**Hand-over note: visit to the regional health service's purchasing office**

They run central stores that pick small medical packs from loose bins into bags. Staff are short and the work strains wrists. They will tender for a six-axis collaborative robot arm with a bin-picking hand and a camera. With our other dealers we should plan for 3,000 a year.

What they need:

- Reach 500 mm from the base's axis to the tool's axis, fingers pointing down, tips level with the arm's mounting face.
- Payload 3 kg at the tool flange, hand included. Packs weigh up to 1 kg, are up to 40 mm across and lie in any direction. Grip up to 130 N.
- First three axes 180°/s, wrist axes 360°/s. Return to a taught point within ±0.1 mm.
- Bin floors vary. Going 6 mm too deep must put no more than 20 N on the pack.
- No fence: ISO 10218-1 and ISO/TS 15066. If power fails, the arm must hold its pose.
- Supply is 48 V, 300 W at most. There is no compressed air.
- Arm to IP54; it is wiped down daily.
- No more than 18 kg above the cart's clamp.
- The cart holds the pedestal by a fork bracket 60 mm wide, with two M6 screws 32 mm apart. Some arms go on benches instead, with four M6 threads and two 5 mm pins on a 110 mm circle.
- Tool flange to ISO 9409-1-50-4-M6, so that they can tender for other hands later.
- Their own technician must be able to change one joint within two hours, with hand tools.

Price counts for half the marks. We need a works cost near €9,000 with the hand.

We have our own machine shop, grinding, assembly and test. Regular suppliers do castings, forgings, sheet metal, extrusions, plastics, rubber, springs, printed parts, heat treatment, coatings and circuit boards.

---

## How far, and how heavy

With the fingers down and the tips level with the sole, the wrist stands 92.1 + 228 − 151.85 = 168 mm above the shoulder. Links of 243.55 and 213.2 mm then reach √(456.75² − 168²) = 425 mm. The wrist adds 85 mm ahead and lies 131 mm aside, so the tool's axis can stand 526 mm from the base's.

From the drawn pose the controller lets wrist 1 turn only from −180° to 30°: at 40° the fingertips would be in the upper arm. Stretched out with the fingers down, it stands at 50 − 68 = −18°. Other poses bring hand and arm together at other angles, so the controller must also check the whole pose before each move; to be tested.

Stretched level, the flange is up to 582 mm from the shoulder's axis: 456.75 + √(85.35² + 92.1²). There 3 kg ask 17 N m. The links, with estimated masses, add about 19 N m. The wrist's worst case is a level hand with a 1 kg pack at its tips: about 7 N m.

## Choices that shape the arm

| Question | Taken | Why the other loses |
|---|---|---|
| Gear | Strain wave, 100:1 | A planetary gear with 3 arc minutes of play moves the tool 0.00087 × 526 = 0.5 mm; ±0.1 is asked |
| Joint sizes | Three sizes of one module | The large size at all three wrist joints adds about 1.1 kg each, 16 N m at the shoulder: 52 against 45 lasting |
| Holding | Sprung pin in a star on the motor shaft | A friction brake's coil must hold off a strong spring all day; the pin's holds at 6²/96 = 0.4 W. But the pin lets a joint sink, so this choice must be reversed |
| Soft landing | Sprung fingers | A stop by force sensor alone has 24 ms for 6 mm at 250 mm/s |
| Housings | Die-cast | 18,000 a year; milling each from solid doesn't fit the cost aim |

## Six joints, one recipe

From the output backward lie flange, crossed roller bearing, gear, frameless motor, slip clutch and encoders, all round a wire tube, and then the drive board. The motor sits in the joint, so there are no belts.

| | Base, shoulder | Elbow | Wrists |
|---|---|---|---|
| Worst still load, estimated | 36 N m | 18 N m | 7 N m |
| Lasting / peak torque | 45 / 56 | 24 / 28 | 7.7 / 12 |
| Motor peak × 100 | 88 | 50 | 17.5 |
| Gear efficiency needed at peak | 64 % | 56 % | 69 % |
| Motor speed at full joint speed | 3,000 rpm | 3,000 rpm | 6,000 rpm |
| Clutch slips at | 85 N m | 46 N m | 18 N m |
| Gear bears in a shock | 147 N m | 71 N m | 35 N m |

The clutch protects the gear when the pin catches a moving joint. In the large joint, two linings at a mean radius of 13.55 mm under 90 N give 2 × 0.35 × 90 × 0.01355 = 0.85 N m, times 100 at the joint. A shim sets it within 10 %.

Barrels are 90, 76 and 65 mm across. The upper tube, 66 by 58 mm, sees 8 MPa at the clutch's highest slip (94,000 × 33 / 376,000). The output bearings' moment rating is for their supplier to confirm.

## Seams that a technician can open

Each link's spigot sits in an 8 mm socket, held by radial countersunk screws under a rubber band: eight M3, or six M2.5 at the small joints. At the large seam a twist of 94 N m puts 94,000 / 40.5 / 8 = 290 N on each screw. A clamp ring would stand outside the barrel and hold dirt.

An O-ring seals each spigot and a lip seal each turning flange. Caps close on foam, with sealing screws.

## A hand that gives way

Without air, the gripper is a bought electric one: 130 N, self-locking. Its bolt pattern isn't the ISO one, so a coupling joins the two. The tips open to 48 mm.

Each finger rides on a size 9 ball guide and yields 8 mm. Four springs of 0.37 N/mm, fitted 4 mm short, press with 4 × 0.37 × 10 = 15 N at 6 mm; the weight of the sliding pieces adds about 1.5 N. The full grip acts 72 mm from the carriage's middle: 9.4 N m of its 20. The tips toe in by 1.5°, so that their ends meet first. A rounded rubber end, 1.5 mm thick, is glued over each blade.

## Wires inside, two cables outside

A 48 V pair and a four-core cable run from board to board through the wire tubes. Two of the four cores are stop lines: one feeds the gate drivers, the other the brake coils. Wrist 3 has a slip ring for power and bus.

The camera's and the finger sensors' cables are 7 mm thick. They don't fit beside the harness in an 8 mm bore, and the slip ring has only four ways, so they run outside under straps. That limits wrist 3 to 90° each way, and the cables' slack limits the base's turn too. Neither limit is in the model's joints yet, and the base's is still to be worked out. The jaws repeat every 180°, so every direction is still covered.

## Standing on cart or bench

The foot carries the 110 mm bench pattern. For carts, a disc adapts it to an extruded column, whose two T-slots take the fork bracket's screws.

## Pieces, materials, processes

| Pieces | Material | Process, and what it asks |
|---|---|---|
| Joint housings, finger housings | A380 | Die-cast: drafted rooms; joint seats bored, finger bosses tapped |
| Elbow bend | A356 | Gravity die-cast: its curved hollow needs a sand core |
| Foot, disc, tubes, end plates, tool body, tool flange, coupling | 6061-T6 | Turned: round forms, few milled features |
| Output flanges | 7075-T6 | Turned, hard anodised under the seal's lip |
| Motor shafts, wire tubes | 42CrMo4 | Turned, ground at seats and seal track |
| Brake stars; friction washers | Spring steel; DC01 | Stamped |
| Column, camera bracket | 6063-T6 | Extruded, sawn |
| Finger mounts | 7075-T6 | Extruded, sawn, milled |
| Finger slides; fingertips | 42CrMo4 | Milled; laser-cut and bent |
| Finger springs | Spring steel | Coiled |
| Lug covers | 5052-H32 | Stamped |
| Caps | PC-ABS | Injection moulded |
| Bands, rubber tips; gaskets; slide rings | NBR; foam; PET | Moulded; die-cut; die-cut |
| Boards | FR4 | Reflowed |

Gears, bearings, motors, encoders, solenoids, seals, slip ring, force sensor, gripper, ball guides and camera are bought.

## Building and mending

Each joint is built and its clutch gauged on the bench. The arm then grows upward from the foot: feed the wires through, drive the seam's screws, go on to the next. Caps and bands follow, then the hand and the outside cables. To change a joint, pull its plugs under the caps, free the wires' grips and any strap on it, roll the bands at its seams aside and drive out the screws.

## Check against the note

- **Reach 500 mm:** met, 526 mm.
- **Payload 3 kg, packs 1 kg:** met by calculation with the hand pointing down (at most 36 of 45 N m at the shoulder). With it level, wrist 1 needs about 7 of its 7.7 N m, which is too close on estimated masses: to be weighed and tested. If it fails, wrist 1 needs the medium gear and motor.
- **40 mm packs:** met, 48 mm.
- **Any direction:** met, with no overlap at the ends of wrist 3's range, so some picks need a half turn.
- **Grip 130 N:** to be tested. It is the gripper's rating, but at the tips, 110 mm beyond its face, it puts 130 × 0.11 = 14 N m on each jaw, which the supplier must confirm.
- **Speeds:** set by the ratio; to be tested under load. The small gears need 69 % efficiency at peak torque, which is tight when cold: the supplier must give the cold figure.
- **±0.1 mm:** to be tested.
- **6 mm too deep, 20 N:** not shown. Springs and weight give about 16 N; the other 4 N must cover the springs' tolerance and both sealed guides' friction, which is to be asked of their maker and tested.
- **Holding without power:** missed. By calculation the weakest clutch setting holds every joint (77 against 36 N m at the shoulder); to be tested. But a joint can sink 0.9° before the four-armed star meets its pin. At the shoulder that lowers a stretched arm's flange by 0.0157 × 582 = 9 mm, so the pose isn't held. Before release friction brakes, which catch at any angle, must replace the pins. The shoulder's must hold at least 36 / 100 = 0.36 N m at the motor shaft. Their length and their coils' heat are still to be worked out: between motor and rear bearing there are only 5.8 mm, so the joints may have to grow. The model that follows still has the pins.
- **ISO 10218-1, ISO/TS 15066:** to be tested. Bare steel blades that toe in would pinch a hand with edges 6 mm long: 130 / 6 = 22 N on each millimetre. So rubber ends 11 mm wide, rounded by 2 mm, cover them. Grip and speed near people must still be set by the pressure measured there, and the grip's force near hands may have to be cut. Without power the self-locking jaws would stay shut on a trapped finger, so the gripper needs a hand release. The safety functions' performance level is still to be worked out. At 6 mm thick instead of 3, the tips reach less easily between packs.
- **48 V, 300 W:** to be tested; the controller must hold the limit. The shoulder alone gives 56 × 3.14 = 176 W at peak and takes up to 176 / 0.64 = 275 W before its motor's losses, so not all axes can work at full power together.
- **No compressed air:** met.
- **IP54:** to be tested, for the arm only; the finger housings are open at their stems. The foot's sole needs a gasket, which isn't in the model yet. For the daily wipe the buyer must name the cleaner, as some crack PC-ABS.
- **18 kg:** met as drawn, 11.2 + 1.5 + 3.1 = 15.8 kg estimated; the friction brakes may add 2.2 kg at most.
- **Cart, bench and tool faces:** sizes met: M6 slots 32 mm apart; four M6 and two 5 mm pins on 110 mm; four M6 on 50 mm. Whether the slots' two screws hold against the arm's tilting must still be calculated.
- **Joint change in two hours:** to be tested.
- **3,000 a year, €9,000:** not costed; suppliers' prices are needed before release. Die-cast housings, shared modules and moulded caps serve it.

Also open: the force sensor measures only 30 N. Fast moves with a full load exceed that, and at rest such a load already weighs 3 × 9.81 = 29 N, so the sensor is read only in slow moves with lighter loads; its inner stops carry the rest. Contact with a person must therefore be sensed from the motors' currents, which is to be tested at every speed. If that fails, the joints need torque sensors, as a wider sensor at the tool would feel only what touches the hand.

design.py (build123d, millimetres) builds the pieces and their assembly, and ends with product, the parts list, where each made piece names the folder of its shop programs. Its other words: bodies: what moves as one, the first standing still; joins: how the copies of a body hold; joints: a tree, each at 0 in the pose drawn; stops: copies that meet at the end of a range; couples: gears, screws, belts and cables; springs: their two ends; cables: drawn only; order: each copy with the way it comes from, and how far; show: about six seconds of the product at work; stands: false if it is held, hung or bolted down; mounted: what a wall, door or bench holds; yearly: how many are made in a year; spec: the ratings, loads, sizes and flows of such a product; drives: what moves each axis; tools: tool points with their payload. Part 1 of 4:

FILE: design.py
"""Six-axis collaborative arm, 3 kg and 500 mm, with a compliant bin-picking hand and a camera, on the top of its pedestal."""
import functools
import math
from collections import defaultdict
from dataclasses import dataclass, replace

from build123d import *


# ---------------------------------------------------------------- axes and pose
SHOULDER_HEIGHT, UPPER_ARM, FOREARM = 151.85, 243.55, 213.2
SHOULDER_OFFSET, ELBOW_OFFSET, WRIST_OFFSET = 120, 93, 131.05
WRIST_LENGTH, TOOL_LENGTH = 85.35, 92.1
ELBOW_BEND, ELBOW_LIMIT = 50, 160
DRESS_LIMIT = 90
WRIST_1_RANGE = [-180, 30]  # in the controller; further on, the fingertips would strike the upper arm
FOOT_TURN, HAND_TURN = -27, 245  # bearings of the base cable and of the jaws' travel
RATIO = 100

# ---------------------------------------------------------------- threads: pitch, clearance hole, head across
PITCH = {2.5: 0.45, 3: 0.5, 4: 0.7, 5: 0.8, 6: 1, 8: 1.25}
CLEAR = {2.5: 2.9, 3: 3.4, 4: 4.5, 6: 6.6, 8: 9}
HEAD = {2.5: 4.5, 3: 5.5, 4: 7, 6: 10, 8: 13}
SUNK_HEAD = {2.5: 5.6, 3: 6.72}

# ---------------------------------------------------------------- what all joints share; z runs from a housing's front face to its cap
GAP, SLIDE_RING = 0.5, 0.35  # running gap at each joint's seam, and the bright ring that lies in it
SOCKET, SOCKET_WALL, GROOVE, SPIGOT_PLAY, SINK = 8, 3.5, 0.6, 0.02, 0.05  # spigot and socket under the band
LEAD_IN, DOWEL_GRIP = 0.3, 0.03
O_RING, O_RING_ROOM, O_RING_DEPTH, O_RING_GROOVE = 1, 0.78, 1, 1.3  # in each spigot, ahead of the screws
BLEND = 3
WEB, MOUTH = 3.5, 3.5  # output flange's web, lip seal's seat
SEAL_H, SEAL_WALL, SEAL_EDGE, SEAL_LIP, SEAL_GRIP = 3, 3, 1.1, 0.3, 0.1  # the lip's edge from the open side; lip and rim are squeezed by so much
TRACK = 2 * (MOUTH - SEAL_EDGE)  # the output seal's lip runs in the middle of it
TRACK_END, TRACK_WALL = TRACK + 1.2, 2.5  # with its lead-in; it stands as a rim round the web
PRESS, TUBE_FLARE, ENCODER_RING, ENCODER_LIP = 0.02, 3, 3, 0.6
TUBE_GRIP, HUB_PLAY = 0.03, 0.015  # the steel wire tube stays tight in the warm aluminium hub; the hub's pilot has room to swell with it
SPLINE, PILOT, BULKHEAD, DRIVE_FLAT = 6, 1.5, 6, 0.7
END_TURN, AIR_GAP, BOND = 4, 0.4, 0.03
WAVE_WASHER, BEARING_LIP = 2, 0.8  # working height before the front bearing; the end plate's lip behind the rear one
STAR, STAR_TEETH, STAR_TIP, STAR_CORNER, STAR_HOLLOW, STAR_PLAY, STAR_GUARD = 1.5, 4, 2, 0.5, 5, 0.05, (1.7, 2.7)
CLUTCH_SPRING, CLUTCH_SPRING_FREE, SHIM, WASHER, WASHER_FLAT, LINING, FRICTION, CIRCLIP = 2.3, 3.9, 0.5, 0.5, 0.8, 0.5, 0.35, 1.2
SOLENOID_D, SOLENOID_H, SOLENOID_THREAD, SOLENOID_PITCH, SOLENOID_NOSE = 10, 12, 8, 1, 4.5
PIN_D, PIN_LIFT, PIN_STROKE, PIN_SWING, BUFFER_D, BUFFER_H, BUFFER_LIP = 3, 0.4, 2, 1, 7, 3, 0.6
BRAKE_ANGLE, LEAD_ANGLE, LEAD_CORNER, ENCODER_ANGLE = 145, 240, 2.5, 95
WIRE, PHASE_WIRE, THIN_WIRE, TOOL_WIRE, PLUG_HEIGHT = 1.8, 1.1, 0.8, 0.7, 1.2
WIRE_PITCH, BOARD_HOLE, COLLAR_H, BUNG_GRIP = WIRE + 0.05, 9, 0.6, (6, 10)  # the bung grips the harness between these depths
STANDOFF, PCB, POST_THREAD, POST_TAP = 6, 1.6, 2.5, 5.5
BOARD_POST_ANGLES = (60, 180, 300)
CAP_SCREW_ANGLES = (52, 180, 308)
CAP_WALL, CAP_DRAFT, CROWN, BEAD, BEAD_HEIGHT, CAP_RECESS, CAP_RECESS_D, CAP_HOLE = 2, 1.5, 1.5, 1.5, 3.5, 5.5, 5.6, 2.8
SKIRT, SKIRT_PLAY, SKIRT_GAP = 1.3, 0.2, 90  # the bead laps over the housing, except for so many degrees at the side port
GASKET, GASKET_GAP, GASKET_WIDTH = 2, 1.35, 2.8  # self-adhesive foam, squeezed by a third
WINDOW_WIDTH, WINDOW_HEIGHT = 14, 7  # wire window behind the side port
FLUTE_STARTS, FLUTE_ARC, FLUTE_R, RIB_POCKET = (78, 134, 198, 254), 28, 5, 3
BAND_PROUD, BAND_STRETCH = 1, 0.021  # a band is moulded smaller than its groove


@dataclass(frozen=True)
class Shaft:
    """A motor shaft's standard: what sits on it, and the brake and encoders round it. All."""
    name: str
    bearing: str
    journal: float
    bearing_d: float
    bearing_w: float
    ring_d: float  # the bearing's inner ring
    preload: float  # N, more than the wave generator's forward thrust; its rearward thrust goes straight into the end plate
    wave: tuple  # the wave washer's strip, thickness and width, and its free height
    seal_w: float
    tube_d: float
    magnet_d: float
    pin_r: float
    star_root: float  # radius of the clutch's faces
    star_arm: float  # at its root

    nose = property(lambda s: s.journal - 1)
    bore = property(lambda s: s.tube_d + 2)
    collar = property(lambda s: s.journal + 3)
    tube_seal_d = property(lambda s: s.tube_d + 4)
    clutch_flat = property(lambda s: s.collar / 2 - WASHER_FLAT)
    seat_r = property(lambda s: s.bearing_d / 2 + 0.008)  # H7: both outer rings slide in, and the wave washer holds the spindle to the end plate's lip
    flat = property(lambda s: s.nose / 2 - DRIVE_FLAT)
    seal_d = property(lambda s: s.journal + 6)
    star_r = property(lambda s: s.pin_r + 1)


@dataclass(frozen=True)
class Board:
    """A drive board's outline, posts and plugs (radius of each plug's mouth). All."""
    name: str
    r: float
    post_r: float
    notch_r: float  # where the cap's posts pass
    mouth_r: float
    contacts: int  # and leads, for each of the motor's phases

    lead_notch = property(lambda b: 4 + 3 * b.contacts)


LIGHT = Shaft("Light", "6803", 17, 26, 5, 19.9, 60, (0.4, 2.4, 2.9), 3, 10, 26, 19, 14, 5.5)
HEAVY = Shaft("Heavy", "6804", 20, 32, 7, 23.8, 100, (0.5, 3.2, 3.1), 4, 12, 32, 29, 15.5, 7)
WRIST_BOARD = Board("Wrist", 28.5, 20, 27.1, 21, 1)
ARM_BOARD = Board("Arm", 34, 25, 32.6, 26.5, 2)


@dataclass(frozen=True)
class Joint:
    """One size of joint module."""
    name: str
    barrel: float  # radius
    out: float  # front face to the side port's axis
    side: float  # axis to the side port's face
    band: float
    rim_rise: float
    rim_slope: float
    cap_edge: float
    post: float
    seam_screw: tuple  # count, thread, length
    spigot_wall: float
    gear_size: int
    gear_r: float
    gear_screws: int
    cup_r: float
    seat: float
    rollers: float
    race_r: float
    hub_r: float
    flange_screw: tuple  # count, thread, length, radius
    stator_r: float
    bore_r: float
    rotor_r: float
    stack: float
    shoulder: float  # where the end plate sits
    clutch: tuple  # its spring's force in N, and the thickness of its strip
    shaft: Shaft
    board: Board
    torque: tuple  # lasting, peak
    speed: float
    dish: float = 0  # the output flange's web stands so far forward, for a longer cup
    lift: float = 0  # the drive board stands so much higher

    neck = property(lambda j: j.barrel - 1)
    socket_r = property(lambda j: j.neck - SOCKET_WALL)
    o_ring_bore = property(lambda j: 2 * (j.socket_r - O_RING))
    spigot_r = property(lambda j: j.socket_r - SPIGOT_PLAY)
    spigot_bore = property(lambda j: j.socket_r - j.spigot_wall)
    sink_d = property(lambda j: SUNK_HEAD[j.seam_screw[1]] + 2 * SINK)
    seam_depth = property(lambda j: j.band - j.sink_d / 2 - 0.42)
    seam_tap = property(lambda j: j.spigot_wall + 1.5)
    mouth_r = property(lambda j: j.barrel - 2.5)
    room_r = property(lambda j: j.barrel - 2.9)
    gear_bolt_r = property(lambda j: j.gear_r - (4 if j.gear_r > 30 else 3))
    gear_head = property(lambda j: j.seat - 14.5)
    track_r = property(lambda j: j.mouth_r - SEAL_WALL)
    dish_r = property(lambda j: j.spigot_bore - 4.5 if j.dish else j.track_r - TRACK_WALL)
    race_z = property(lambda j: WEB - j.dish)
    race_end = property(lambda j: j.race_z + j.rollers)
    tube_z = property(lambda j: TUBE_FLARE + 1 - j.dish)
    bearing_floor = property(lambda j: j.seat + j.shaft.seal_w + 0.5)
    front_bearing = property(lambda j: j.bearing_floor + WAVE_WASHER)
    hub_end = property(lambda j: j.front_bearing + j.shaft.bearing_w)
    rotor_z = property(lambda j: j.hub_end + 1)
    stator_z = property(lambda j: j.rotor_z - END_TURN)
    motor_end = property(lambda j: j.rotor_z + j.stack + END_TURN)
    star_z = property(lambda j: j.motor_end + 1)
    washer_z = property(lambda j: j.star_z - LINING - WASHER)
    shim_z = property(lambda j: j.washer_z - CLUTCH_SPRING - SHIM)
    clip_z = property(lambda j: j.star_z + STAR + LINING + WASHER)
    rear_bearing = property(lambda j: j.clip_z + CIRCLIP + 1.1)
    guard_z = property(lambda j: j.star_z - 0.4)
    plate_z = property(lambda j: j.star_z + STAR + 0.7)
    ledge = property(lambda j: j.shoulder + 3.5)
    deck = property(lambda j: j.rear_bearing + j.shaft.bearing_w + BEARING_LIP)
    shaft_end = property(lambda j: j.deck + 4.2)
    board_z = property(lambda j: j.deck + 2 * STANDOFF + PCB + j.lift)
    tube_end = property(lambda j: j.deck + STANDOFF + PCB + 1.8 + ENCODER_RING - ENCODER_LIP)
    window_z = property(lambda j: j.ledge + 4)
    top = property(lambda j: j.ledge + j.post + CAP_WALL + CAP_RECESS)
    post_r = property(lambda j: j.barrel - 5.4)
    lead_r = property(lambda j: j.stator_r - 1.4)
    lead_floor = property(lambda j: j.lead_r - 0.8)


LARGE = Joint("Large", 45, 60, SHOULDER_OFFSET - 60 - GAP, 8, 25, 22, 8, 38, (8, 3, 8), 5,
              20, 35, 12, 25.4, 28, 12, 23, 9, (12, 4, 20, 16), 37.5, 24.5, 19, 13, 64.5, (90, 0.35), HEAVY, ARM_BOARD, (45, 56), 180, dish=GAP + SOCKET)
MEDIUM = Joint("Medium", 38, 46.5, 48.5, 8, 27, 17, 7, 20, (8, 3, 8), 4.5,
               17, 30, 8, 21.6, 26, 9, 18.5, 7, (12, 3, 16, 13.5), 30, 19.5, 15, 13, 60.5, (55, 0.26), LIGHT, ARM_BOARD, (24, 28), 180)
SMALL = Joint("Small", 32.5, 42.5, WRIST_LENGTH - 42.5 - GAP, 6.5, 27, 15, 6, 20, (6, 2.5, 6), 4,
              14, 25, 6, 17.8, 25, 9, 14.5, 6.5, (6, 3, 16, 10), 25, 16.2, 12.5, 10, 56.5, (21, 0.19), LIGHT, WRIST_BOARD, (7.7, 12), 360)
# Wrist 1 is a small joint in a longer housing; its cap and its board sit on longer posts.
LONG = replace(SMALL, name="Long", out=WRIST_OFFSET - SHOULDER_OFFSET + ELBOW_OFFSET - SMALL.side - GAP, post=38, rim_rise=26.3, lift=18)

# ---------------------------------------------------------------- pedestal and foot
DISC_D, DISC_H = 220, 20
COLUMN_D, COLUMN_FLAT, COLUMN_FACE, COLUMN_SLOT_Y = 128, 57, -90, 16
COLUMN_GROOVE, COLUMN_GROOVE_ANGLE = (2, 1), 70
CLAMP_W, CLAMP_TOP, CLAMP_T, CLAMP_SCREW_Z, CLAMP_CHEEK, CLAMP_REACH = 60, -68, 10, -84, 20, 28
COLUMN_H, COLUMN_WALL, COLUMN_BOSS, COLUMN_TAP = 160, 3, 7.5, 20
COLUMN_BOLT_R, COLUMN_BOLT_ANGLES, COLUMN_COUNTERBORE, DISC_PIN_DEPTH, DISC_TAP = 54, (30, 150, 210, 330), (15, 9), 6, 14
FOOT_D, FOOT_RIM, FOOT_BORE, FOOT_BOLT_R, FOOT_BOLT_SEAT = 128, 25, 88, 55, 19  # four M6 on a 110 circle
FOOT_H = SHOULDER_HEIGHT - LARGE.out - GAP
POCKET_APEX, POCKET_R, POCKET_ANGLE, COUNTERBORE = 47.5, 6.5, 112, 11
FOOT_PIN, FOOT_PIN_DEPTH, FOOT_PIN_ANGLES = 5, 7, (90, 270)
BOOT_Z, BOOT_THREAD, BOOT_PITCH, BOOT_D, BOOT_L, BASE_CABLE = 13, 16, 1.5, 18, 36, 10

# ---------------------------------------------------------------- links
UPPER_TUBE_D, UPPER_TUBE_BORE, FOREARM_TUBE_D, FOREARM_TUBE_BORE = 66, 58, 54, 48
COLLAR, BIG_FLARE, SMALL_FLARE = 2.5, 13, 4
ELBOW_PORT = ELBOW_OFFSET - MEDIUM.out - GAP
ELBOW_RADIUS, ELBOW_WALL = ELBOW_PORT - MEDIUM.band, 5.5
UPPER_TUBE = (LARGE, MEDIUM, UPPER_ARM - LARGE.side - MEDIUM.side, UPPER_TUBE_D, UPPER_TUBE_BORE)
FOREARM_TUBE = (MEDIUM, SMALL, FOREARM - ELBOW_PORT - SMALL.side, FOREARM_TUBE_D, FOREARM_TUBE_BORE)
STRAP_WIDTH, WRIST_STRAP_WIDTH, STRAP, OUTER_CABLE, TIE_WIDTH, TIE_HOLE = 16, 9, 1.2, 7, 12, 3.8

# ---------------------------------------------------------------- tool end; z runs from its socket's face to the flange's face
TOOL_END = TOOL_LENGTH - SMALL.out - GAP
TOOL_ROOM_R, TOOL_FLOOR_Z, TOOL_FLOOR, TOOL_FLANGE_H = 26.5, 22, 3, 11
TOOL_FLANGE_Z = TOOL_END - TOOL_FLANGE_H
SENSOR_R, SENSOR_BORE, SENSOR_BOLT_R, TOOL_POST_R, TOOL_POST_ANGLES = 24, 12, 19.5, 19.5, (0, 180)
TOOL_BOARD_R, TOOL_BOARD_Z, SENSOR_TAP = 24, TOOL_FLOOR_Z - STANDOFF, 6
SENSOR_PILOT, SENSOR_PILOT_H, SENSOR_PIN, SENSOR_PIN_L = 20, 2, 3, 8  # a pilot on each face, and a dowel that stands half in it
ISO_BOLT_R, ISO_RECESS, ISO_RECESS_DEPTH, ISO_PIN, ISO_PIN_DEPTH = 25, 31.5, 6, 6, 6  # ISO 9409-1-50-4-M6
ISO_SINK = 0.5  # at each tapped hole's mouth
M8_Z, M8_THREAD, M8_PITCH, M8_PROUD = 16, 8, 1, 7  # M8 x 1 socket, IEC 61076-2-104, mounted from behind
M8_HOLE, M8_FLANGE_D, M8_FLANGE_FLATS, M8_FLANGE, M8_REAR, M8_CUTTER = 8.2, 14, 11.9, 2.5, 4.5, 6
M8_SPOT_D, M8_SPOT, M8_NUT_FLATS, M8_NUT = 14, 1, 10, 2

# ---------------------------------------------------------------- hand; z runs on from the flange's face, the jaws travel along x
HAND_R, COUPLING_H, COUPLING_LIP, COUPLING_SEAT, COUPLING_BORE = 37.5, 11, 3, 4.5, 28
COUPLING_COUNTERBORE, GRIPPER_TAP = 10.5, 7.2
GRIPPER_BOLTS = [(x * 27, y * 17.5) for x in (1, -1) for y in (1, -1)]
GRIPPER_BARREL, GRIPPER_WAIST, GRIPPER_END, GRIPPER_WIDE, GRIPPER_THICK = 30, 60, 114, 66, 30
JAW_SHUT, JAW_SPARE, JAW_STROKE, GRIP_FORCE, RACK_Y = 1, 0.9, 25, 130, 5  # each jaw could run on by the spare after the tips have met
FINGER_X, BOX_X, BOX_Y, BOX_TOP, BOX_END, BOX_CORNER, LID, LID_BEVEL = 16, 28, 38, 133, 174, 5, 6, 1.5
BOX_WALL, BOX_FLOOR, BOX_DRAFT, BOX_SCREWS, BOX_BOSS, BOX_TAP = 1.6, 1.8, 1.5, [(-9.6, 15.3), (-9.6, -15.3)], 2.5, 5.5
LUG_X, LUG_W, LUG_END, LUG_ROOT, LUG_TIP, LUG_COVER, LUG_SCREW_Y, LUG_LEAD_Y, LUG_LEAD_HOLE = -4, 10, 40, 22, 7, 1.5, 35, 26, 4.5
TAB_X, TAB, TAB_TOP, JAW_WIDTH, MOUNT_SCREW_Y, MOUNT_SCREW_Z, MOUNT_ROOT = 5, 6, 114.5, 26, 4.5, 119.3, 1.5
TAB_WIDTH, TAB_CORNER, TAB_BACK_CORNER, TAB_STOCK = 32, 3, 8, 0.5  # tab and well are one block, whose side walls carry the grip's moment round the well
MOUNT_PIN, MOUNT_PIN_Y, MOUNT_PIN_Z, JAW_TAP, LEG, LEG_WIDTH, LEG_CORNER, LEG_END, LEG_PAD = 3, 9, 118, 7, 5, 21, 2, 170, 141
WELL_TOP, WELL_WALL, WELL_WIDTH, WELL_CORNER, WELL_ROOT, WELL_PLAY = 123.5, 2, 22.8, 2.2, 1.4, 0.4  # the carriage rises through the lid into a well, which the jaw covers
RAIL_X, RAIL_W, RAIL_H, RAIL_L, RAIL_END, RAIL_SCREWS = -6, 9, 5.5, 49, 172, (145, 165)  # size 9 miniature ball guide
CARRIAGE_W, CARRIAGE_L, CARRIAGE_H, CARRIAGE_HOLES, CARRIAGE_TAP = 20, 40, 10, (15, 16), 3  # the long type: 20 N m, where the grip asks 9.4
SLIDE_X, SLIDE, SLIDE_LEDGE, SLIDE_W, SLIDE_Z, SLIDE_CORNER, SLIDE_SEAT, YIELD = 5, 5, 2, 24, 140, 3, 2.5, 8
SLIDE_ROOM, SLIDE_ROOM_DEPTH = SLIDE + SLIDE_LEDGE + 1, 1.5  # in the lid, for the slide's end at full yield
STEM_W, STEM_END = 11, 198
SPRING_X, SPRING_Y, SPRING_D, SPRING_WIRE, SPRING_FREE, SPRING_POCKET, SPRING_PIN, SPRING_PIN_L = 7.6, 2.8, 4.5, 0.4, 19, 8, 2.5, 12
STRIP_L, STRIP_W, STRIP_T, STRIP_NOTCHES = 35.4, 10, 1, (-5, 15.5)
STRIP_Z, STRIP_PAD, STRIP_PLUG_Y, REFLEX_Z, REFLEX_PITCH, FLAG, FINGER_LEAD = 152.7, 0.8, 14, 162, 4, (6.4, 0.2, 10), 2.5
TIP_T, TIP_W, TIP_END_W, TIP_TOP, TIP_ANGLE, TIP_PAD, TIP_TOE, TIP_END, TIP_SCREWS = 3, 8, 6, 182.5, 50, 12, 1.5, 228, (186, 192)
TIP_BEND = 6  # inner radius
RUBBER, RUBBER_L, RUBBER_ROUND = 1.5, 8, 2  # the rubber end over each blade: its wall, its length on the blade, its rounded edges
CAMERA, CAMERA_Y, CAMERA_Z = 29, 58, 108
BRACKET_T, BRACKET_W, BRACKET_TOP, BRACKET_END, UPRIGHT, UPRIGHT_Y = 4, 30, 84, 129, 6, 37
BRIDGE, BRACKET_SCREWS, CAMERA_SCREW = 10, (8, 96), 8
WRAP_TOP, WRAP_END, WRAP_X, WRAP_R = 66, 104, 18.5, 22.5  # the cables' turn round the gripper's waist: centres and radius

BASE = (Align.CENTER, Align.CENTER, Align.MIN)
HANG = (Align.CENTER, Align.CENTER, Align.MAX)


# ================================================================ features
def polar(r, angle, *z):
    return (r * math.cos(math.radians(angle)), r * math.sin(math.radians(angle)), *z)


def circle_of(count, r, start=0.0):
    return [polar(r, start + 360 * k / count) for k in range(count)]


def at_angles(r, angles):
    return [polar(r, angle) for angle in angles]


def section(points):
    """Half section for a revolve about z, from corners (radius, z) or (radius, z, fillet)."""
    with BuildSketch(Plane.XZ) as half:
        with BuildLine():
            Polyline(*[p[:2] for p in points], close=True)
        make_face()
        for r, z, radius in (p for p in points if len(p) == 3):
            fillet(half.vertices().sort_by_distance((r, z, 0))[0], radius)
    return half.sketch


def ring(r0, r1, z0, z1):
    return [(r0, z0), (r1, z0), (r1, z1), (r0, z1)]


def turned(points):
    with BuildPart() as part:
        revolve(section(points), Axis.Z)
    return part.part


def drill(spots, d, z0, z1):
    with Locations(*[(x, y, min(z0, z1)) for x, y in spots]):
        Cylinder(d / 2, abs(z1 - z0), align=BASE, mode=Mode.SUBTRACT)


def tap_drill_depth(d, depth):
    return depth + 2 * PITCH[d]


def tap_blind(spots, d, z0, z1):
    drill(spots, d, z0, z1)
    drill(spots, d - PITCH[d], z0, z0 + math.copysign(tap_drill_depth(d, abs(z1 - z0)), z1 - z0))


def seam_planes(j, z=0.0):
    """Where the radial screws' heads lie round a socket whose face is at z and looks along +z."""
    count = j.seam_screw[0]
    angles = [360 * (k + 0.5) / count for k in range(count)]
    return [Plane(polar(j.neck - GROOVE - SINK, a, z - j.seam_depth), (0, 0, 1), polar(1, a, 0)) for a in angles]


@functools.cache
def socket_cut(j):
    """Bore, band groove and countersunk holes of a socket."""
    d, r = CLEAR[j.seam_screw[1]] / 2, j.sink_d / 2
    hole = turned([(0, -SOCKET_WALL), (d, -SOCKET_WALL), (d, SINK - r + d), (r, SINK), (r, 2), (0, 2)])
    with BuildPart() as cut:
        revolve(section([(0, -SOCKET), (j.socket_r, -SOCKET), (j.socket_r, -LEAD_IN), (j.socket_r + LEAD_IN, 0), (0, 0)]), Axis.Z)
        revolve(section(ring(j.neck - GROOVE, j.neck + 2, -j.band, 0)), Axis.Z)
        with Locations(*seam_planes(j)):
            add(hole)
    return cut.part


def o_ring_groove(j):
    return ring(j.socket_r - O_RING_ROOM, j.socket_r, -O_RING_DEPTH - O_RING_GROOVE / 2, -O_RING_DEPTH + O_RING_GROOVE / 2)


def cut_spigot(j, socket):
    """O-ring groove and radial tapped holes of a spigot that sits in the socket at that place."""
    d, depth = j.seam_screw[1], SOCKET_WALL - GROOVE - SINK + j.seam_tap
    add(socket * turned(o_ring_groove(j)), mode=Mode.SUBTRACT)
    with Locations(*[socket * plane.location for plane in seam_planes(j)]):
        Cylinder(d / 2, depth, align=HANG, mode=Mode.SUBTRACT)
        Cylinder((d - PITCH[d]) / 2, tap_drill_depth(d, depth), align=HANG, mode=Mode.SUBTRACT)


def port(j):
    return Plane((j.side, 0, j.out), (0, 0, 1), (1, 0, 0)).location


def rim(j, lift=0.0):
    """The sloping plane between housing and cap."""
    slope = math.radians(j.rim_slope)
    return Plane((0, 0, j.out + j.rim_rise), (math.cos(slope), 0, math.sin(slope)), (-math.sin(slope), 0, math.cos(slope))).offset(lift)


FLIP = Rot(180, 0, 0)


# ================================================================ joint housing
@functools.cache
def housing_skin(j, stock=0.0):
    with BuildPart() as skin:
        with Locations((0, 0, -stock)):
            Cylinder(j.barrel, j.top + 20, align=BASE, rotation=(0, 0, 180))
        with Locations(port(j) * Pos(0, 0, stock)):
            Cylinder(j.neck, j.side + stock, align=HANG)
        fillet([e for e in skin.edges() if e.geom_type not in (GeomType.LINE, GeomType.CIRCLE)], BLEND)
        split(bisect_by=rim(j), keep=Keep.BOTTOM)
    return skin.part


def front_core(j):
    """The gear room as cast."""
    seal = j.shaft.seal_d / 2
    return [(0, -1), (j.mouth_r - 0.3, -1), (j.mouth_r - 1.1, j.seat - PILOT, 1.5), (j.gear_r - 0.4, j.seat - PILOT),
            (j.gear_r - 0.6, j.seat - 0.4), (seal - 0.3, j.seat - 0.4), (seal - 0.7, j.bearing_floor + 0.4), (0, j.bearing_floor + 0.4)]


@functools.cache
def front_room(j):
    """With a pocket that cores out the foot of the rib opposite the port.."""
    inner, outer = j.gear_r + 1.3, j.mouth_r - 1.6
    with BuildPart() as room:
        revolve(section(front_core(j)), Axis.Z)
        with BuildSketch(Plane.XY.offset(j.seat - PILOT - 1)):
            with BuildLine() as middle:
                CenterArc((0, 0), (inner + outer) / 2, 180 - FLUTE_ARC / 2, FLUTE_ARC)
            SlotArc(middle.edge(), outer - inner)
        extrude(amount=RIB_POCKET + 1, taper=3)
    return room.part


def rear_core(j):
    """The motor and board rooms as cast."""
    bearing, back = j.shaft.bearing_d / 2, j.seat + BULKHEAD
    return [(0, j.bearing_floor + 0.4), (bearing - 0.8, j.bearing_floor + 0.4), (bearing - 0.3, j.hub_end), (bearing + 2.3, j.hub_end), (bearing + 2.8, back, 1),
            (j.stator_r - 1.3, back, 0.6), (j.stator_r - 1, j.rotor_z), (j.stator_r - 0.25, j.shoulder + 0.4), (j.room_r + 0.02, j.shoulder + 0.4, 0.6),
            (j.room_r + (j.top - j.shoulder) * 0.025, j.top), (0, j.top)]


@functools.cache
def rear_room(j):
    """With four flutes that core out the wall round the stator."""
    outer, top = j.room_r - 0.2, j.shoulder + 1.5
    with BuildPart() as room:
        revolve(section(rear_core(j)), Axis.Z)
        for start in FLUTE_STARTS:
            with BuildSketch(Plane.XY.offset(top)):
                with BuildLine() as middle:
                    CenterArc((0, 0), outer - FLUTE_R, start, FLUTE_ARC)
                SlotArc(middle.edge(), 2 * FLUTE_R)
            extrude(amount=j.seat + BULKHEAD + 0.2 - top, taper=1.3)
    return room.part


@functools.cache
def port_core(j):
    """The side port as cast."""
    r, wall, waist = j.socket_r, j.barrel - 0.5, j.stator_r + 2.5
    floor, low, high = math.sqrt(waist ** 2 - (r - 4) ** 2) - j.side, j.seat + 0.5, j.shoulder - 6
    with BuildPart() as core:
        with Locations(port(j)):
            add(turned([(0, floor), (r - 1.8, floor, 0.8), (r - 1.1, 0.4 - SOCKET), (r - 0.7, 0.4 - SOCKET), (r - 0.25, 1), (0, 1)]))
        barrel = turned([(0, 0), (wall, 0), (wall, low - 2, 2), (waist, low + 2, 2), (waist, high - 2, 2), (wall, high + 1, 2), (wall, 2 * j.top), (0, 2 * j.top)])
        add(barrel, rotation=(0, 0, 180), mode=Mode.SUBTRACT)
    return core.part


def gear_holes(j):
    return circle_of(j.gear_screws, j.gear_bolt_r, 180 / j.gear_screws)


def make_housing(j):
    seal, bearing, stator = j.shaft.seal_d / 2, j.shaft.seat_r, j.stator_r + BOND
    with BuildPart() as housing:
        add(housing_skin(j))
        add(front_room(j), mode=Mode.SUBTRACT)
        add(rear_room(j), mode=Mode.SUBTRACT)
        add(port_core(j), mode=Mode.SUBTRACT)
        # seats of lip seal, gear, shaft seal, bearing, stator and end plate
        revolve(section([(0, 0), (j.mouth_r + LEAD_IN, 0), (j.mouth_r, LEAD_IN), (j.mouth_r, MOUTH), (j.gear_r, MOUTH), (j.gear_r, j.seat),
                         (seal + LEAD_IN, j.seat), (seal, j.seat + LEAD_IN), (seal, j.bearing_floor), (bearing, j.bearing_floor), (bearing, j.hub_end - LEAD_IN),
                         (bearing + LEAD_IN, j.hub_end), (0, j.hub_end)]), Axis.Z, mode=Mode.SUBTRACT)
        revolve(section([(stator - 2, j.rotor_z), (stator, j.rotor_z), (stator, j.shoulder - LEAD_IN), (stator + LEAD_IN, j.shoulder), (j.room_r, j.shoulder),
                         (j.room_r, j.shoulder + 6), (stator - 2, j.shoulder + 6)]), Axis.Z, mode=Mode.SUBTRACT)
        drill(gear_holes(j), 3, j.seat, j.seat + BULKHEAD)
        tap_blind(at_angles(j.post_r, CAP_SCREW_ANGLES), POST_THREAD, j.shoulder, j.shoulder - POST_TAP)
        with Locations(port(j)):
            add(socket_cut(j), mode=Mode.SUBTRACT)
        with BuildSketch(Plane.YZ.offset(j.room_r - 2)):
            with Locations((0, j.window_z)):
                SlotOverall(WINDOW_WIDTH, WINDOW_HEIGHT)
        extrude(amount=6, mode=Mode.SUBTRACT)
    return housing.part


# ================================================================ cap, gasket, band
def cap_foot(j):
    return j.out + j.rim_rise - (j.barrel + BEAD) * math.tan(math.radians(j.rim_slope)) - 1


@functools.cache
def cap_dome(j, wall=0.0):
    low, top = cap_foot(j), j.top - wall
    r = j.barrel - wall
    corner = (r - (top - CROWN - low) * math.tan(math.radians(CAP_DRAFT)), top - CROWN)
    with BuildPart() as dome:
        with BuildSketch(Plane.XZ) as half:
            with BuildLine():
                Polyline((0, top), (0, low), (r, low), corner)
                TangentArc((0, top), corner, tangent=(1, 0))
            make_face()
            fillet(half.vertices().sort_by_distance((*corner, 0))[0], j.cap_edge - wall)
        revolve(axis=Axis.Z)
    return dome.part


def cap_notches(j, width, z, taper):
    """Three slots that run outward from the cap's screws, rising from z."""
    with BuildPart() as notches:
        for angle in CAP_SCREW_ANGLES:
            with BuildSketch(Plane.XY.offset(z)):
                with Locations(polar(j.post_r + 5, angle)):
                    SlotCenterToCenter(10, width, rotation=angle)
            extrude(amount=10, taper=-taper)
    return notches.part


def rim_oval(j, r, lift):
    """Where a round of that radius about the axis meets the rim's plane, lifted."""
    plane = rim(j, lift)
    with BuildSketch(Plane((0, 0, j.out + j.rim_rise + lift / plane.x_dir.X), plane.x_dir, plane.z_dir)) as oval:
        Ellipse(r / plane.x_dir.X, r)
    return oval.sketch


@functools.cache
def cap_skirt(j):
    with BuildPart() as skirt:
        revolve(section(ring(j.barrel + SKIRT_PLAY, j.barrel + BEAD, 0, j.top)), Axis.Z)
        split(bisect_by=rim(j, -SKIRT), keep=Keep.TOP)
        split(bisect_by=rim(j, GASKET_GAP), keep=Keep.BOTTOM)
        split(bisect_by=Plane.YZ.offset(polar(j.barrel, SKIRT_GAP / 2)[0]), keep=Keep.BOTTOM)
    return skirt.part


@functools.cache
def cap_outside(j):
    with BuildPart() as bead:
        loft([rim_oval(j, j.barrel + BEAD, GASKET_GAP), rim_oval(j, j.barrel + BEAD - 0.15, GASKET_GAP + BEAD_HEIGHT)])
        fillet(bead.faces().sort_by(Axis.Z)[-1].edges(), BEAD - 0.5)
    with BuildPart() as outside:
        add(cap_dome(j))
        split(bisect_by=rim(j, GASKET_GAP), keep=Keep.TOP)
        add(bead.part)
        add(cap_notches(j, CAP_RECESS_D, j.top - CAP_RECESS, 3), mode=Mode.SUBTRACT)
    return outside.part


@functools.cache
def cap_room(j):
    with BuildPart() as room:
        add(cap_dome(j, CAP_WALL))
        add(cap_notches(j, CAP_RECESS_D + 3, j.top - CAP_RECESS - CAP_WALL, 3), mode=Mode.SUBTRACT)
    return room.part


def make_cap(j):
    with BuildPart() as cap:
        add(cap_outside(j))
        add(cap_room(j), mode=Mode.SUBTRACT)
        add(cap_skirt(j))
        drill(at_angles(j.post_r, CAP_SCREW_ANGLES), CAP_HOLE, j.top - CAP_RECESS - CAP_WALL, j.top)
    return cap.part


def gasket_radii(j):
    """Half axes of the gasket's outer and inner edges."""
    outer = (j.barrel - 0.1) / math.cos(math.radians(j.rim_slope)), j.barrel - 0.1
    return outer, tuple(r - GASKET_WIDTH for r in outer)


def make_gasket(j):
    outer, inner = gasket_radii(j)
    with BuildPart() as gasket:
        with BuildSketch():
            Ellipse(*outer)
            Ellipse(*inner, mode=Mode.SUBTRACT)
        extrude(amount=GASKET)
    return gasket.part


def make_band(j):
    """As moulded, before it is stretched into its groove."""
    with BuildPart() as band:
        revolve(section(ring((j.neck - GROOVE) * (1 - BAND_STRETCH), j.neck + BAND_PROUD, -j.band, 0)), Axis.Z)
        fillet(band.edges().filter_by(GeomType.CIRCLE).group_by(SortBy.RADIUS)[-1], 0.4)
    return band.part


def slide_ring_radii(j):
    return j.spigot_r + 0.2, j.neck + BAND_PROUD


def make_slide_ring(j):
    """Lies loose on the output flange's spigot, and keeps the band from rubbing on the housing."""
    return turned(ring(*slide_ring_radii(j), 0, SLIDE_RING))


# ================================================================ made pieces inside a joint, all
def flange_holes(j):
    count, _, _, r = j.flange_screw
    return circle_of(count, r, 180 / count)


def flange_outside(j):
    """The seal's track is a step below the spigot, so that the lip never passes its holes."""
    front, end, hub = -GAP - SOCKET, j.race_end + 4.5, j.hub_r - HUB_PLAY
    return [(hub - LEAD_IN, end), (hub, end - LEAD_IN), (hub, TRACK_END), (j.track_r - 0.5, TRACK_END), (j.track_r, TRACK), (j.track_r, 0), (j.spigot_r, 0),
            (j.spigot_r, front + 0.5), (j.spigot_r - 0.5, front)]


def flange_cup(j):
    return [] if j.dish else [(j.spigot_bore, -GAP - SOCKET), (j.spigot_bore, -0.8), (j.spigot_bore - 0.8, 0)]


def flange_bore(j):
    """A flare for the wires; the wire tube's shoulder and its seat."""
    seat, bore, end = (j.shaft.tube_d - TUBE_GRIP) / 2, j.shaft.tube_d / 2 - 1, flange_outside(j)[0][1]
    return [(bore + TUBE_FLARE - 0.5, -j.dish), (bore, TUBE_FLARE - j.dish), (bore, j.tube_z), (seat, j.tube_z), (seat, end - LEAD_IN), (seat + LEAD_IN, end)]


def make_output_flange(j):
    with BuildPart() as flange:
        revolve(section(flange_outside(j) + flange_cup(j) + flange_bore(j)), Axis.Z)
        revolve(section(ring(j.hub_r - HUB_PLAY, j.dish_r, j.race_z, TRACK_END)), Axis.Z, mode=Mode.SUBTRACT)
        drill(flange_holes(j), CLEAR[j.flange_screw[1]], -j.dish, j.race_z)
        cut_spigot(j, Pos(0, 0, -GAP))
    return flange.part


def circlip_groove(j):
    """DIN 471; the clutch's spring holds the clip against the rear flank."""
    return ring(j.shaft.collar / 2 - 0.5, j.shaft.collar / 2, j.clip_z - 0.1, j.clip_z + CIRCLIP)


def shaft_front(j, stock=0.0):
    """Wave generator's seat, seal and bearing journal (k5), rotor's seat and its collar."""
    s, start, stop = j.shaft, j.seat - SPLINE, j.rotor_z + j.stack
    nose, journal, rotor = s.nose / 2 - 0.012, s.journal / 2 + 0.005 + stock, j.rotor_r - BOND
    return [(nose - LEAD_IN, start), (nose, start + LEAD_IN), (nose, j.seat - 0.5), (journal, j.seat), (journal, j.hub_end),
            (s.collar / 2 - 0.1, j.hub_end), (s.collar / 2 - 0.1, j.rotor_z), (rotor - LEAD_IN, j.rotor_z), (rotor, j.rotor_z + LEAD_IN), (rotor, stop), (j.rotor_r + 1, stop)]


def shaft_rear(j, stock=0.0):
    """From the rear: encoder ring's seat and shoulder, bearing journal (k5), the clutch's seat and its spring's shoulder."""
    s, stop = j.shaft, j.shaft_end - ENCODER_RING - 0.2
    nose, journal, collar = (s.nose + PRESS) / 2 + stock, s.journal / 2 + 0.005 + stock, s.collar / 2 - 0.02
    return [(nose - LEAD_IN, j.shaft_end), (nose, j.shaft_end - LEAD_IN), (nose, stop), (journal - 0.15, stop), (journal, stop - 0.5),
            (journal, j.rear_bearing), (collar - LEAD_IN, j.rear_bearing), (collar, j.rear_bearing - LEAD_IN), (collar, j.shim_z), (j.rotor_r + 1, j.shim_z)]


def shaft_bore(j):
    """From the rear: the seat of the wire tube's seal."""
    r, floor = j.shaft.tube_seal_d / 2, j.shaft_end - SEAL_H - LEAD_IN
    return [(r + 0.2, j.shaft_end), (r, j.shaft_end - LEAD_IN), (r, floor), (j.shaft.bore / 2, floor)]


def make_motor_shaft(j):
    s = j.shaft
    with BuildPart() as shaft:
        revolve(section([(s.bore / 2, j.seat - SPLINE), *shaft_front(j), *shaft_rear(j)[::-1], *shaft_bore(j)]), Axis.Z)
        revolve(section(circlip_groove(j)), Axis.Z, mode=Mode.SUBTRACT)
        with Locations((0, 0, j.seat - 0.5)), PolarLocations(s.flat + 1, 2):  # two flats drive the wave generator
            Box(2, s.nose, SPLINE, align=HANG, mode=Mode.SUBTRACT)
        with Locations((0, 0, j.washer_z - WASHER)), PolarLocations(s.clutch_flat + 1, 2):  # and two the friction washers
            Box(2, s.collar, j.rear_bearing - j.washer_z + WASHER, align=BASE, mode=Mode.SUBTRACT)
    return shaft.part


def plate_front(j):
    """A guard ring stands round the brake star; the motor's leads rise outside it."""
    guard, pilot = j.shaft.star_r + STAR_GUARD[1], j.stator_r + BOND - 0.02
    return [(guard, j.guard_z), (guard, j.plate_z), (pilot - LEAD_IN, j.plate_z), (pilot, j.plate_z + LEAD_IN), (pilot, j.shoulder), (j.room_r - 0.2, j.shoulder)]


def plate_rear(j):
    return [(j.post_r - 2.9, j.deck), (j.post_r - 2.6, j.deck - LEAD_IN), (j.post_r - 2.6, j.ledge), (j.room_r - 0.2, j.ledge)]


def plate_bore(j):
    """Inside of the guard ring, room for the clutch, and the rear bearing's seat, H7, with the lip that locates the spindle."""
    s, mouth, end = j.shaft, j.rear_bearing - 0.5, j.deck - BEARING_LIP
    guard, room, r = s.star_r + STAR_GUARD[0], max(s.star_root + 0.7, s.seat_r + 1.2), s.seat_r
    return [(guard, j.guard_z), (guard, j.plate_z), (room, j.plate_z), (room, mouth), (r + LEAD_IN, mouth), (r, mouth + LEAD_IN), (r, end), (r - 1.5, end), (r - 1.5, j.deck)]


def make_end_plate(j):
    brake = [polar(j.shaft.pin_r, BRAKE_ANGLE)]
    with BuildPart() as plate:
        revolve(section(plate_front(j) + plate_rear(j)[::-1] + plate_bore(j)[::-1]), Axis.Z)
        drill(at_angles(j.post_r, CAP_SCREW_ANGLES), 2.7, j.plate_z, j.deck)
        drill(at_angles(j.board.post_r, BOARD_POST_ANGLES), POST_THREAD, j.plate_z, j.deck)
        drill(brake, PIN_D + 2 * PIN_SWING, j.plate_z, j.deck)
        drill(brake, BUFFER_D, j.plate_z + BUFFER_LIP, j.deck)
        drill(brake, SOLENOID_THREAD, j.deck - SOLENOID_NOSE - 1.5 * SOLENOID_PITCH, j.deck)
        with BuildSketch(Plane.XY.offset(j.plate_z)):  # open to the rim: the motor's leads keep their plug
            with Locations(polar(j.lead_floor + 10, LEAD_ANGLE)):
                RectangleRounded(20, j.board.lead_notch, LEAD_CORNER, rotation=LEAD_ANGLE)
        extrude(amount=j.deck - j.plate_z, mode=Mode.SUBTRACT)
    return plate.part


def wire_tube_section(j):
    """Held by the flange alone, 1 clear of the shaft; hardened and ground for the seal, whose lip follows its run-out. Its ends are eased for the wires."""
    r, a, b = j.shaft.tube_d / 2, j.tube_z, j.tube_end
    return [(r - 0.3, a), (r, a + 0.8), (r, b - 0.8), (r - 0.3, b), (r - 0.8, b), (r - 1, b - 0.2), (r - 1, a + 0.2), (r - 0.8, a)]


def make_wire_tube(j):
    return turned(wire_tube_section(j))


def star_corners(s):
    """(x, y, corner radius) round the brake star: a light ring with tapered arms."""
    lean, half = 25, 180 / STAR_TEETH
    root = (s.star_root - s.star_arm / 2 * math.sin(math.radians(lean))) / math.cos(math.radians(lean))
    tooth = [(root, -s.star_arm / 2, STAR_HOLLOW), (s.star_r, -STAR_TIP / 2, STAR_CORNER), (s.star_r, STAR_TIP / 2, STAR_CORNER), (root, s.star_arm / 2, STAR_HOLLOW),
             (*polar(s.star_root / math.cos(math.radians(half - lean)), half), s.star_root)]
    return [(*tuple(Vector(x, y).rotate(Axis.Z, 2 * half * k))[:2], r) for k in range(STAR_TEETH) for x, y, r in tooth]


def make_brake_star(s):
    corners = star_corners(s)
    with BuildPart() as star:
        with BuildSketch() as outline:
            Polygon(*[c[:2] for c in corners], align=None)
            for x, y, r in corners:
                fillet(outline.vertices().sort_by_distance((x, y, 0))[0], r)
            Circle(s.collar / 2 + STAR_PLAY, mode=Mode.SUBTRACT)
        extrude(amount=STAR)
    return star.part


def make_friction_washer(s):
    """Keyed on the shaft's flats; its lining is bonded on."""
    with BuildPart() as washer:
        with BuildSketch() as bore:
            Circle(s.collar / 2 + 0.1)
            Rectangle(2 * (s.clutch_flat + 0.1), 2 * s.collar, mode=Mode.INTERSECT)
        Cylinder(s.star_root, WASHER, align=BASE)
        extrude(bore.sketch, WASHER, mode=Mode.SUBTRACT)
    return washer.part


def board_notches(b):
    """(bearing, radius of the floor, width) of the notches for posts and wires."""
    return [*[(a, b.notch_r - 3, 6) for a in CAP_SCREW_ANGLES], (0, b.mouth_r + 0.8, 15), (LEAD_ANGLE, b.mouth_r + 0.8, 9), (BRAKE_ANGLE, b.r - 3.5, 5), (ENCODER_ANGLE, b.r - 3.5, 5)]


def make_drive_board(b):
    with BuildPart() as board:
        with BuildSketch():
            Circle(b.r)
            Circle(BOARD_HOLE / 2, mode=Mode.SUBTRACT)
            for angle, floor, width in board_notches(b):
                with Locations(polar(floor + 10, angle)):
                    RectangleRounded(20, width, 2, rotation=angle, mode=Mode.SUBTRACT)
        extrude(amount=PCB)
        drill(at_angles(b.post_r, BOARD_POST_ANGLES), 2.7, 0, PCB)
    return board.part


# ================================================================ bought pieces inside a joint, all
def make_circular_spline(j):
    front = j.seat - SPLINE
    with BuildPart() as spline:
        revolve(section([(j.cup_r + 0.1, front - 1), (j.cup_r + 1.58, front - 1), (j.cup_r + 1.58, front), (j.gear_r - 0.01, front), (j.gear_r - 0.01, j.seat - LEAD_IN),
                         (j.gear_r - LEAD_IN, j.seat), (j.cup_r + 0.1, j.seat)]), Axis.Z)
        drill(gear_holes(j), CLEAR[3], front, j.seat)
    return spline.part


def make_flexspline(j):
    z, boss, end = j.race_end, j.flange_screw[3] + j.flange_screw[1], j.seat - 0.5
    with BuildPart() as cup:
        revolve(section([(j.hub_r, z), (boss, z), (boss, z + 0.7), (j.cup_r, z + 0.7), (j.cup_r, end), (j.cup_r - 0.5, end), (j.cup_r - 0.5, z + 1.2), (boss, z + 1.2),
                         (boss, z + 5), (j.hub_r, z + 5)]), Axis.Z)
        drill(flange_holes(j), j.flange_screw[1], z, z + 5)
    return cup.part


def make_wave_generator(j):
    r, front, end = j.cup_r - 0.6, j.seat - SPLINE, j.seat - 0.5
    with BuildPart() as generator:
        revolve(section([(0, front), (r - 4, front), (r - 4, front + 1), (r - 1, front + 1), (r - 1, front), (r, front), (r, end), (r - 1, end), (r - 1, end - 1),
                         (r - 4, end - 1), (r - 4, end), (0, end)]), Axis.Z)
        with BuildSketch(Plane.XY.offset(front)):
            Circle(j.shaft.nose / 2)
            Rectangle(2 * (j.shaft.flat + BOND), j.shaft.nose + 1, mode=Mode.INTERSECT)
        extrude(amount=SPLINE, mode=Mode.SUBTRACT)
    return generator.part


def make_outer_race(j):
    r, front, step, end = j.race_r + 0.05, j.race_z + 0.5, j.gear_bolt_r - 3, j.seat - SPLINE
    with BuildPart() as race:
        revolve(section([(r, front), (step, front), (step, j.gear_head), (j.gear_r, j.gear_head), (j.gear_r, end), (j.cup_r + 1.6, end), (j.cup_r + 1.6, end - 1.5),
                         (j.cup_r + 0.6, end - 1.5), (j.cup_r + 0.6, j.race_end), (r, j.race_end)]), Axis.Z)
        drill(gear_holes(j), CLEAR[3], j.gear_head, end)
    return race.part


def make_inner_race(j):
    with BuildPart() as race:
        revolve(section(ring(j.hub_r, j.race_r, j.race_z, j.race_end)), Axis.Z)
        drill(flange_holes(j), CLEAR[j.flange_screw[1]], j.race_z, j.race_end)
    return race.part


def make_stator(j):
    r, start, stop = j.stator_r, j.rotor_z, j.rotor_z + j.stack
    return turned([(j.bore_r + 1.5, j.stator_z), (r - 2.5, j.stator_z), (r - 1.6, j.stator_z + 1), (r - 1.6, start), (r, start), (r, stop), (r - 1.6, stop), (r - 1.6, j.motor_end - 1), (r - 2.5, j.motor_end),
                   (j.bore_r + 1.5, j.motor_end), (j.bore_r + 0.5, j.motor_end - 1), (j.bore_r + 0.5, stop), (j.bore_r, stop), (j.bore_r, start), (j.bore_r + 0.5, start), (j.bore_r + 0.5, j.stator_z + 1)])


def make_rotor(j):
    return turned(ring(j.rotor_r, j.bore_r - AIR_GAP, j.rotor_z, j.rotor_z + j.stack))


def make_o_ring(bore):
    with BuildPart() as o_ring:
        Torus((bore + O_RING) / 2, O_RING / 2)
    return o_ring.part


def make_seal(shaft_d, bore_d, width):
    """A lip on a rubber-covered steel case; open to the grease at z = 0."""
    r0, r1 = shaft_d / 2, bore_d / 2
    return turned([(r0 + 0.3, 0.6), (r0 + 0.8, 0.6), (r0 + 0.8, width - 1), (r1 - 0.7, width - 1), (r1 - 0.7, 0), (r1, 0), (r1 + SEAL_GRIP, 0.3), (r1 + SEAL_GRIP, width),
                   (r0 + 0.3, width), (r0 - SEAL_LIP, SEAL_EDGE)])


def raceway(s, play):
    r, middle = s.ring_d / 2 + play, s.bearing_w / 2
    return [(r, 0), (r, middle - 0.8 + play), (r - 0.5, middle - 0.8 + play), (r - 0.5, middle + 0.8 - play), (r, middle + 0.8 - play), (r, s.bearing_w)]


def make_bearing_inner(s):
    return turned([(s.journal / 2, 0), *raceway(s, 0), (s.journal / 2, s.bearing_w)])

def make_bearing_outer(s):
    return turned([(s.bearing_d / 2, 0), *raceway(s, 0.05), (s.bearing_d / 2, s.bearing_w)])


def waved_ring(r0, r1, t, first, second, waves):
    """A ring of flat strip whose underside swings between two heights; it is at the first on the x axis."""
    steps = range(12 * waves)
    with BuildLine() as rims:
        for r in (r0, r1):
            Spline(*[polar(r, 30 * k / waves, (first + second + polar(first - second, 30 * k)[0]) / 2) for k in steps], periodic=True)
    with BuildPart() as waved:
        extrude(Face.make_surface_from_curves(*rims.edges()), t, dir=(0, 0, 1))
    return waved.part


def make_wave_washer(s):
    """Three waves; drawn 0.2 into the bearing that it presses"""
    (t, width, _), r = s.wave, s.bearing_d / 2 - 0.2
    return waved_ring(r - width, r, t, 0, WAVE_WASHER + 0.2 - t, 3)


def make_clutch_spring(j):
    """Two turns of four waves, crest to crest; drawn 0.2 into the washer that it presses"""
    r0, r1, t = j.shaft.collar / 2 + 0.4, j.shaft.star_root - 0.6, j.clutch[1]
    top = CLUTCH_SPRING + 0.2 - t
    with BuildPart() as spring:
        add(waved_ring(r0, r1, t, 0, (top - t / 2) / 2, 4))
        add(waved_ring(r0 + 0.05, r1 - 0.05, t, top, (top + t / 2) / 2, 4))
    return spring.part


def make_clutch_shim(s):
    return turned(ring(s.collar / 2 + 0.05, s.collar / 2 + 4, 0, SHIM))


def make_lining(s):
    return turned(ring(s.collar / 2 + 0.1, s.star_root, 0, LINING))


def make_circlip(s):
    r = s.collar / 2 - 0.5
    with BuildPart() as clip:
        with BuildSketch():
            Circle(r + 2.6)
            with Locations(*at_angles(r + 2, (-16, 16))):
                Circle(1.9)
                Circle(0.8, mode=Mode.SUBTRACT)
            Circle(r, mode=Mode.SUBTRACT)
            Rectangle(r + 5, 2, align=(Align.MIN, Align.CENTER), mode=Mode.SUBTRACT)
        extrude(amount=CIRCLIP)
    return clip.part


def make_motor_magnet(s):
    """Each encoder ring is a magnet track on a steel hub with an H6 bore: pressed on a ground seat, up to a stop, and drawn off by its rim."""
    return turned(ring(s.nose / 2, s.magnet_d / 2, -ENCODER_RING - 0.2, 0))


def make_output_magnet(s):
    """Its lip stops on the wire tube's end."""
    r, face = (s.tube_d - PRESS) / 2, ENCODER_LIP - ENCODER_RING
    return turned([(r - 0.9, ENCODER_LIP), (r - 0.9, 0), (r, 0), (r, -5), (r + 1, -5), (r + 1, face), (s.magnet_d / 2, face), (s.magnet_d / 2, ENCODER_LIP)])


def make_read_head(j):
    b, s = j.board, j.shaft
    with BuildPart() as head:
        with BuildSketch():
            Circle(b.post_r - 1)
            for angle in BOARD_POST_ANGLES:
                with Locations(polar(b.post_r - 4, angle)):
                    SlotCenterToCenter(8, 7, rotation=angle)
            Circle(s.tube_d / 2 + 1.5, mode=Mode.SUBTRACT)
            with Locations(polar(s.pin_r, BRAKE_ANGLE)):
                Circle(SOLENOID_D / 2 + 1.5, mode=Mode.SUBTRACT)
        extrude(amount=PCB)
        with Locations((0, 0, PCB / 2)), PolarLocations(s.magnet_d / 2 - 2.5, 2, 30):
            Box(5, 5, PCB + 2.4)  # two opposed chips on each face: their mean cancels the ring's run-out
        drill(at_angles(b.post_r, BOARD_POST_ANGLES), 2.7, 0, PCB)
    return head.part


def make_solenoid():
    """Stands on z = 0; its return spring lies behind the armature, and its nose shuts the buffer in, and leaves the pin room to swing."""
    pin, nose, r = (PIN_D + PIN_SWING) / 2, SOLENOID_THREAD / 2, SOLENOID_D / 2
    return turned([(pin + 0.3, -SOLENOID_NOSE), (nose, -SOLENOID_NOSE), (nose, 0), (r, 0), (r, SOLENOID_H), (0, SOLENOID_H), (0, 8), (2.8, 8), (2.8, 3 - PIN_STROKE), (pin, 3 - PIN_STROKE)])


def make_brake_pin(j):
    """Hardened; it hangs in the armature by a ball head. Both are drawn as one"""
    tip, r = j.star_z + STAR + PIN_LIFT - j.deck, PIN_D / 2
    return turned([(0, tip), (r - 0.2, tip), (r, tip + 0.2), (r, 1.5), (0.9, 2.1), (0.9, 3), (2.75, 3), (2.75, 8), (0, 8)])


def make_pin_buffer():
    """Guides the pin on a thin liner. When a star strikes at full speed, the pin's tip swings 0.9 aside against it, with 340 N, and the star's arm stays under 800 MPa."""
    return turned(ring(PIN_D / 2 + 0.05, BUFFER_D / 2 + 0.05, 0, BUFFER_H))


def slit_bung(points):
    """Slit to go round the three wires of a harness, which lie side by side along y; its seat squeezes it shut on them."""
    with BuildPart() as bung:
        revolve(section(points), Axis.Z)
        with BuildSketch():
            SlotCenterToCenter(2 * WIRE_PITCH, WIRE, rotation=90)
            Rectangle(BOARD_HOLE, 0.2, align=(Align.MIN, Align.CENTER))
        extrude(amount=BUNG_GRIP[1], both=True, mode=Mode.SUBTRACT)
    return bung.part


def make_tube_bung(s):
    """Lines the output flange's flare, and grips in the wire tube's mouth."""
    bore, (start, end) = s.tube_d / 2 - 1, BUNG_GRIP
    flare = bore + TUBE_FLARE - 0.5
    return slit_bung([(flare + 0.1, 0), (bore + 0.1, TUBE_FLARE), (bore + 0.1, end), (0, end), (0, start), (bore - 0.6, start), (bore - 0.6, TUBE_FLARE), (flare - 0.6, 0)])


def make_board_bung():
    """Its collar lies on z = 0, and its barb catches under the board."""
    r = BOARD_HOLE / 2 + 0.05
    return slit_bung([(0, COLLAR_H), (r + 0.7, COLLAR_H), (r + 0.7, 0), (r, 0), (r, -PCB), (r + 0.35, -PCB), (r - 0.2, -PCB - 0.7), (0, -PCB - 0.7)])


def make_grommet(bore, hole, wall):
    """Its collar lies on z = 0, and its barb catches behind the wall."""
    r = hole / 2
    return turned([(bore / 2, 0.6), (r + 0.5, 0.6), (r + 0.5, 0), (r, 0), (r, -wall), (r + 0.35, -wall), (r - 0.1, -wall - 1), (bore / 2, -wall - 1)])


def make_window_grommet():
    with BuildPart() as grommet:
        with Locations((0, 0, -2.65)):
            Box(WINDOW_WIDTH - WINDOW_HEIGHT, WINDOW_HEIGHT + 0.7, 0.75, align=HANG)  # barbs
        for grow, depth, mode in ((0, -3.4, Mode.ADD), (1.2, 0.8, Mode.ADD), (-1.4, 4, Mode.SUBTRACT)):
            with BuildSketch():
                SlotOverall(WINDOW_WIDTH + grow, WINDOW_HEIGHT + grow)
            extrude(amount=depth, both=mode == Mode.SUBTRACT, mode=mode)
    return grommet.part


def make_standoff(length, stud):
    """M2.5, male and female, 4 across flats."""
    with BuildPart() as post:
        with BuildSketch():
            RegularPolygon(2, 6, major_radius=False, rotation=30)
        extrude(amount=length)
        Cylinder(POST_THREAD / 2, stud, align=HANG)
        drill([(0, 0)], POST_THREAD, length - 5, length)
    return post.part


def make_slip_ring_case():
    """The fork on its flange straddles a standoff, so that the board comes off without it."""
    reach = WRIST_BOARD.post_r
    with BuildPart() as case:
        revolve(section([(1.5, -14), (3.8, -14), (3.8, -0.7), (7, -0.7), (7, 0), (3.2, 0), (3.2, -10), (1.5, -10)]), Axis.Z)
        with BuildSketch():
            with Locations((-4.5, 0)):
                Rectangle(reach - 2.5, 8, align=(Align.MAX, Align.CENTER))
            with Locations((-reach - 2, 0)):
                SlotCenterToCenter(4, 4.7, mode=Mode.SUBTRACT)
        extrude(amount=-0.7)
    return case.part


def make_slip_ring_rotor():
    return turned([(0, -11), (1.45, -11), (1.45, -14.2), (3.95, -14.2), (3.95, -20), (3.2, -20), (3.2, -16), (0, -16)])


def make_cap_screw(d, length):
    with BuildPart() as screw:
        revolve(section([(0, -length), (0.38 * d, -length), (d / 2, 0.12 * d - length), (d / 2, 0), (HEAD[d] / 2, 0), (HEAD[d] / 2, 0.9 * d), (0.45 * HEAD[d], d), (0, d)]), Axis.Z)
        with BuildSketch(Plane.XY.offset(d)):
            RegularPolygon(0.4 * d, 6, major_radius=False)
        extrude(amount=-0.55 * d, mode=Mode.SUBTRACT)
    return screw.part


def make_sunk_screw(d, length):
    r = SUNK_HEAD[d] / 2
    with BuildPart() as screw:
        revolve(section([(0, -length), (0.4 * d, -length), (d / 2, 0.1 * d - length), (d / 2, d / 2 - r), (r, 0), (0, 0)]), Axis.Z)
        with BuildSketch():
            RegularPolygon(0.32 * d, 6, major_radius=False)
        extrude(amount=-0.44 * d, mode=Mode.SUBTRACT)
    return screw.part


def make_pan_screw(length):
    """ISO 7045, M2.5."""
    with BuildPart() as screw:
        revolve(section([(0, -length), (0.95, -length), (1.25, 0.3 - length), (1.25, 0), (2.5, 0), (2.5, 0.95), (2.15, 1.6), (1.45, 2.1), (0, 2.1)]), Axis.Z)
        with BuildSketch(Plane.XY.offset(2.1)):
            Rectangle(2.6, 0.6)
            Rectangle(0.6, 2.6)
        extrude(amount=-1.2, mode=Mode.SUBTRACT)
    return screw.part


def make_dowel(d, length):
    return turned([(0, 0), (0.4 * d, 0), (d / 2, 0.1 * d), (d / 2, length - 0.1 * d), (0.4 * d, length), (0, length)])


# ================================================================ pedestal and foot; the base cable leaves along +x
FOOT_BOLTS, FOOT_PINS, COLUMN_BOLTS = circle_of(4, FOOT_BOLT_R, 45), at_angles(FOOT_BOLT_R, FOOT_PIN_ANGLES), at_angles(COLUMN_BOLT_R, COLUMN_BOLT_ANGLES)
DISC_EDGE = [(DISC_D / 2 - 1, 0), (DISC_D / 2, 1), (DISC_D / 2, DISC_H - 1), (DISC_D / 2 - 1, DISC_H)]
FOOT_OUTSIDE = [(LARGE.neck - GROOVE, FOOT_H), (LARGE.neck - GROOVE, FOOT_H - LARGE.band), (LARGE.neck, FOOT_H - LARGE.band), (FOOT_D / 2, FOOT_RIM), (FOOT_D / 2, 0.5), (FOOT_D / 2 - 0.5, 0)]
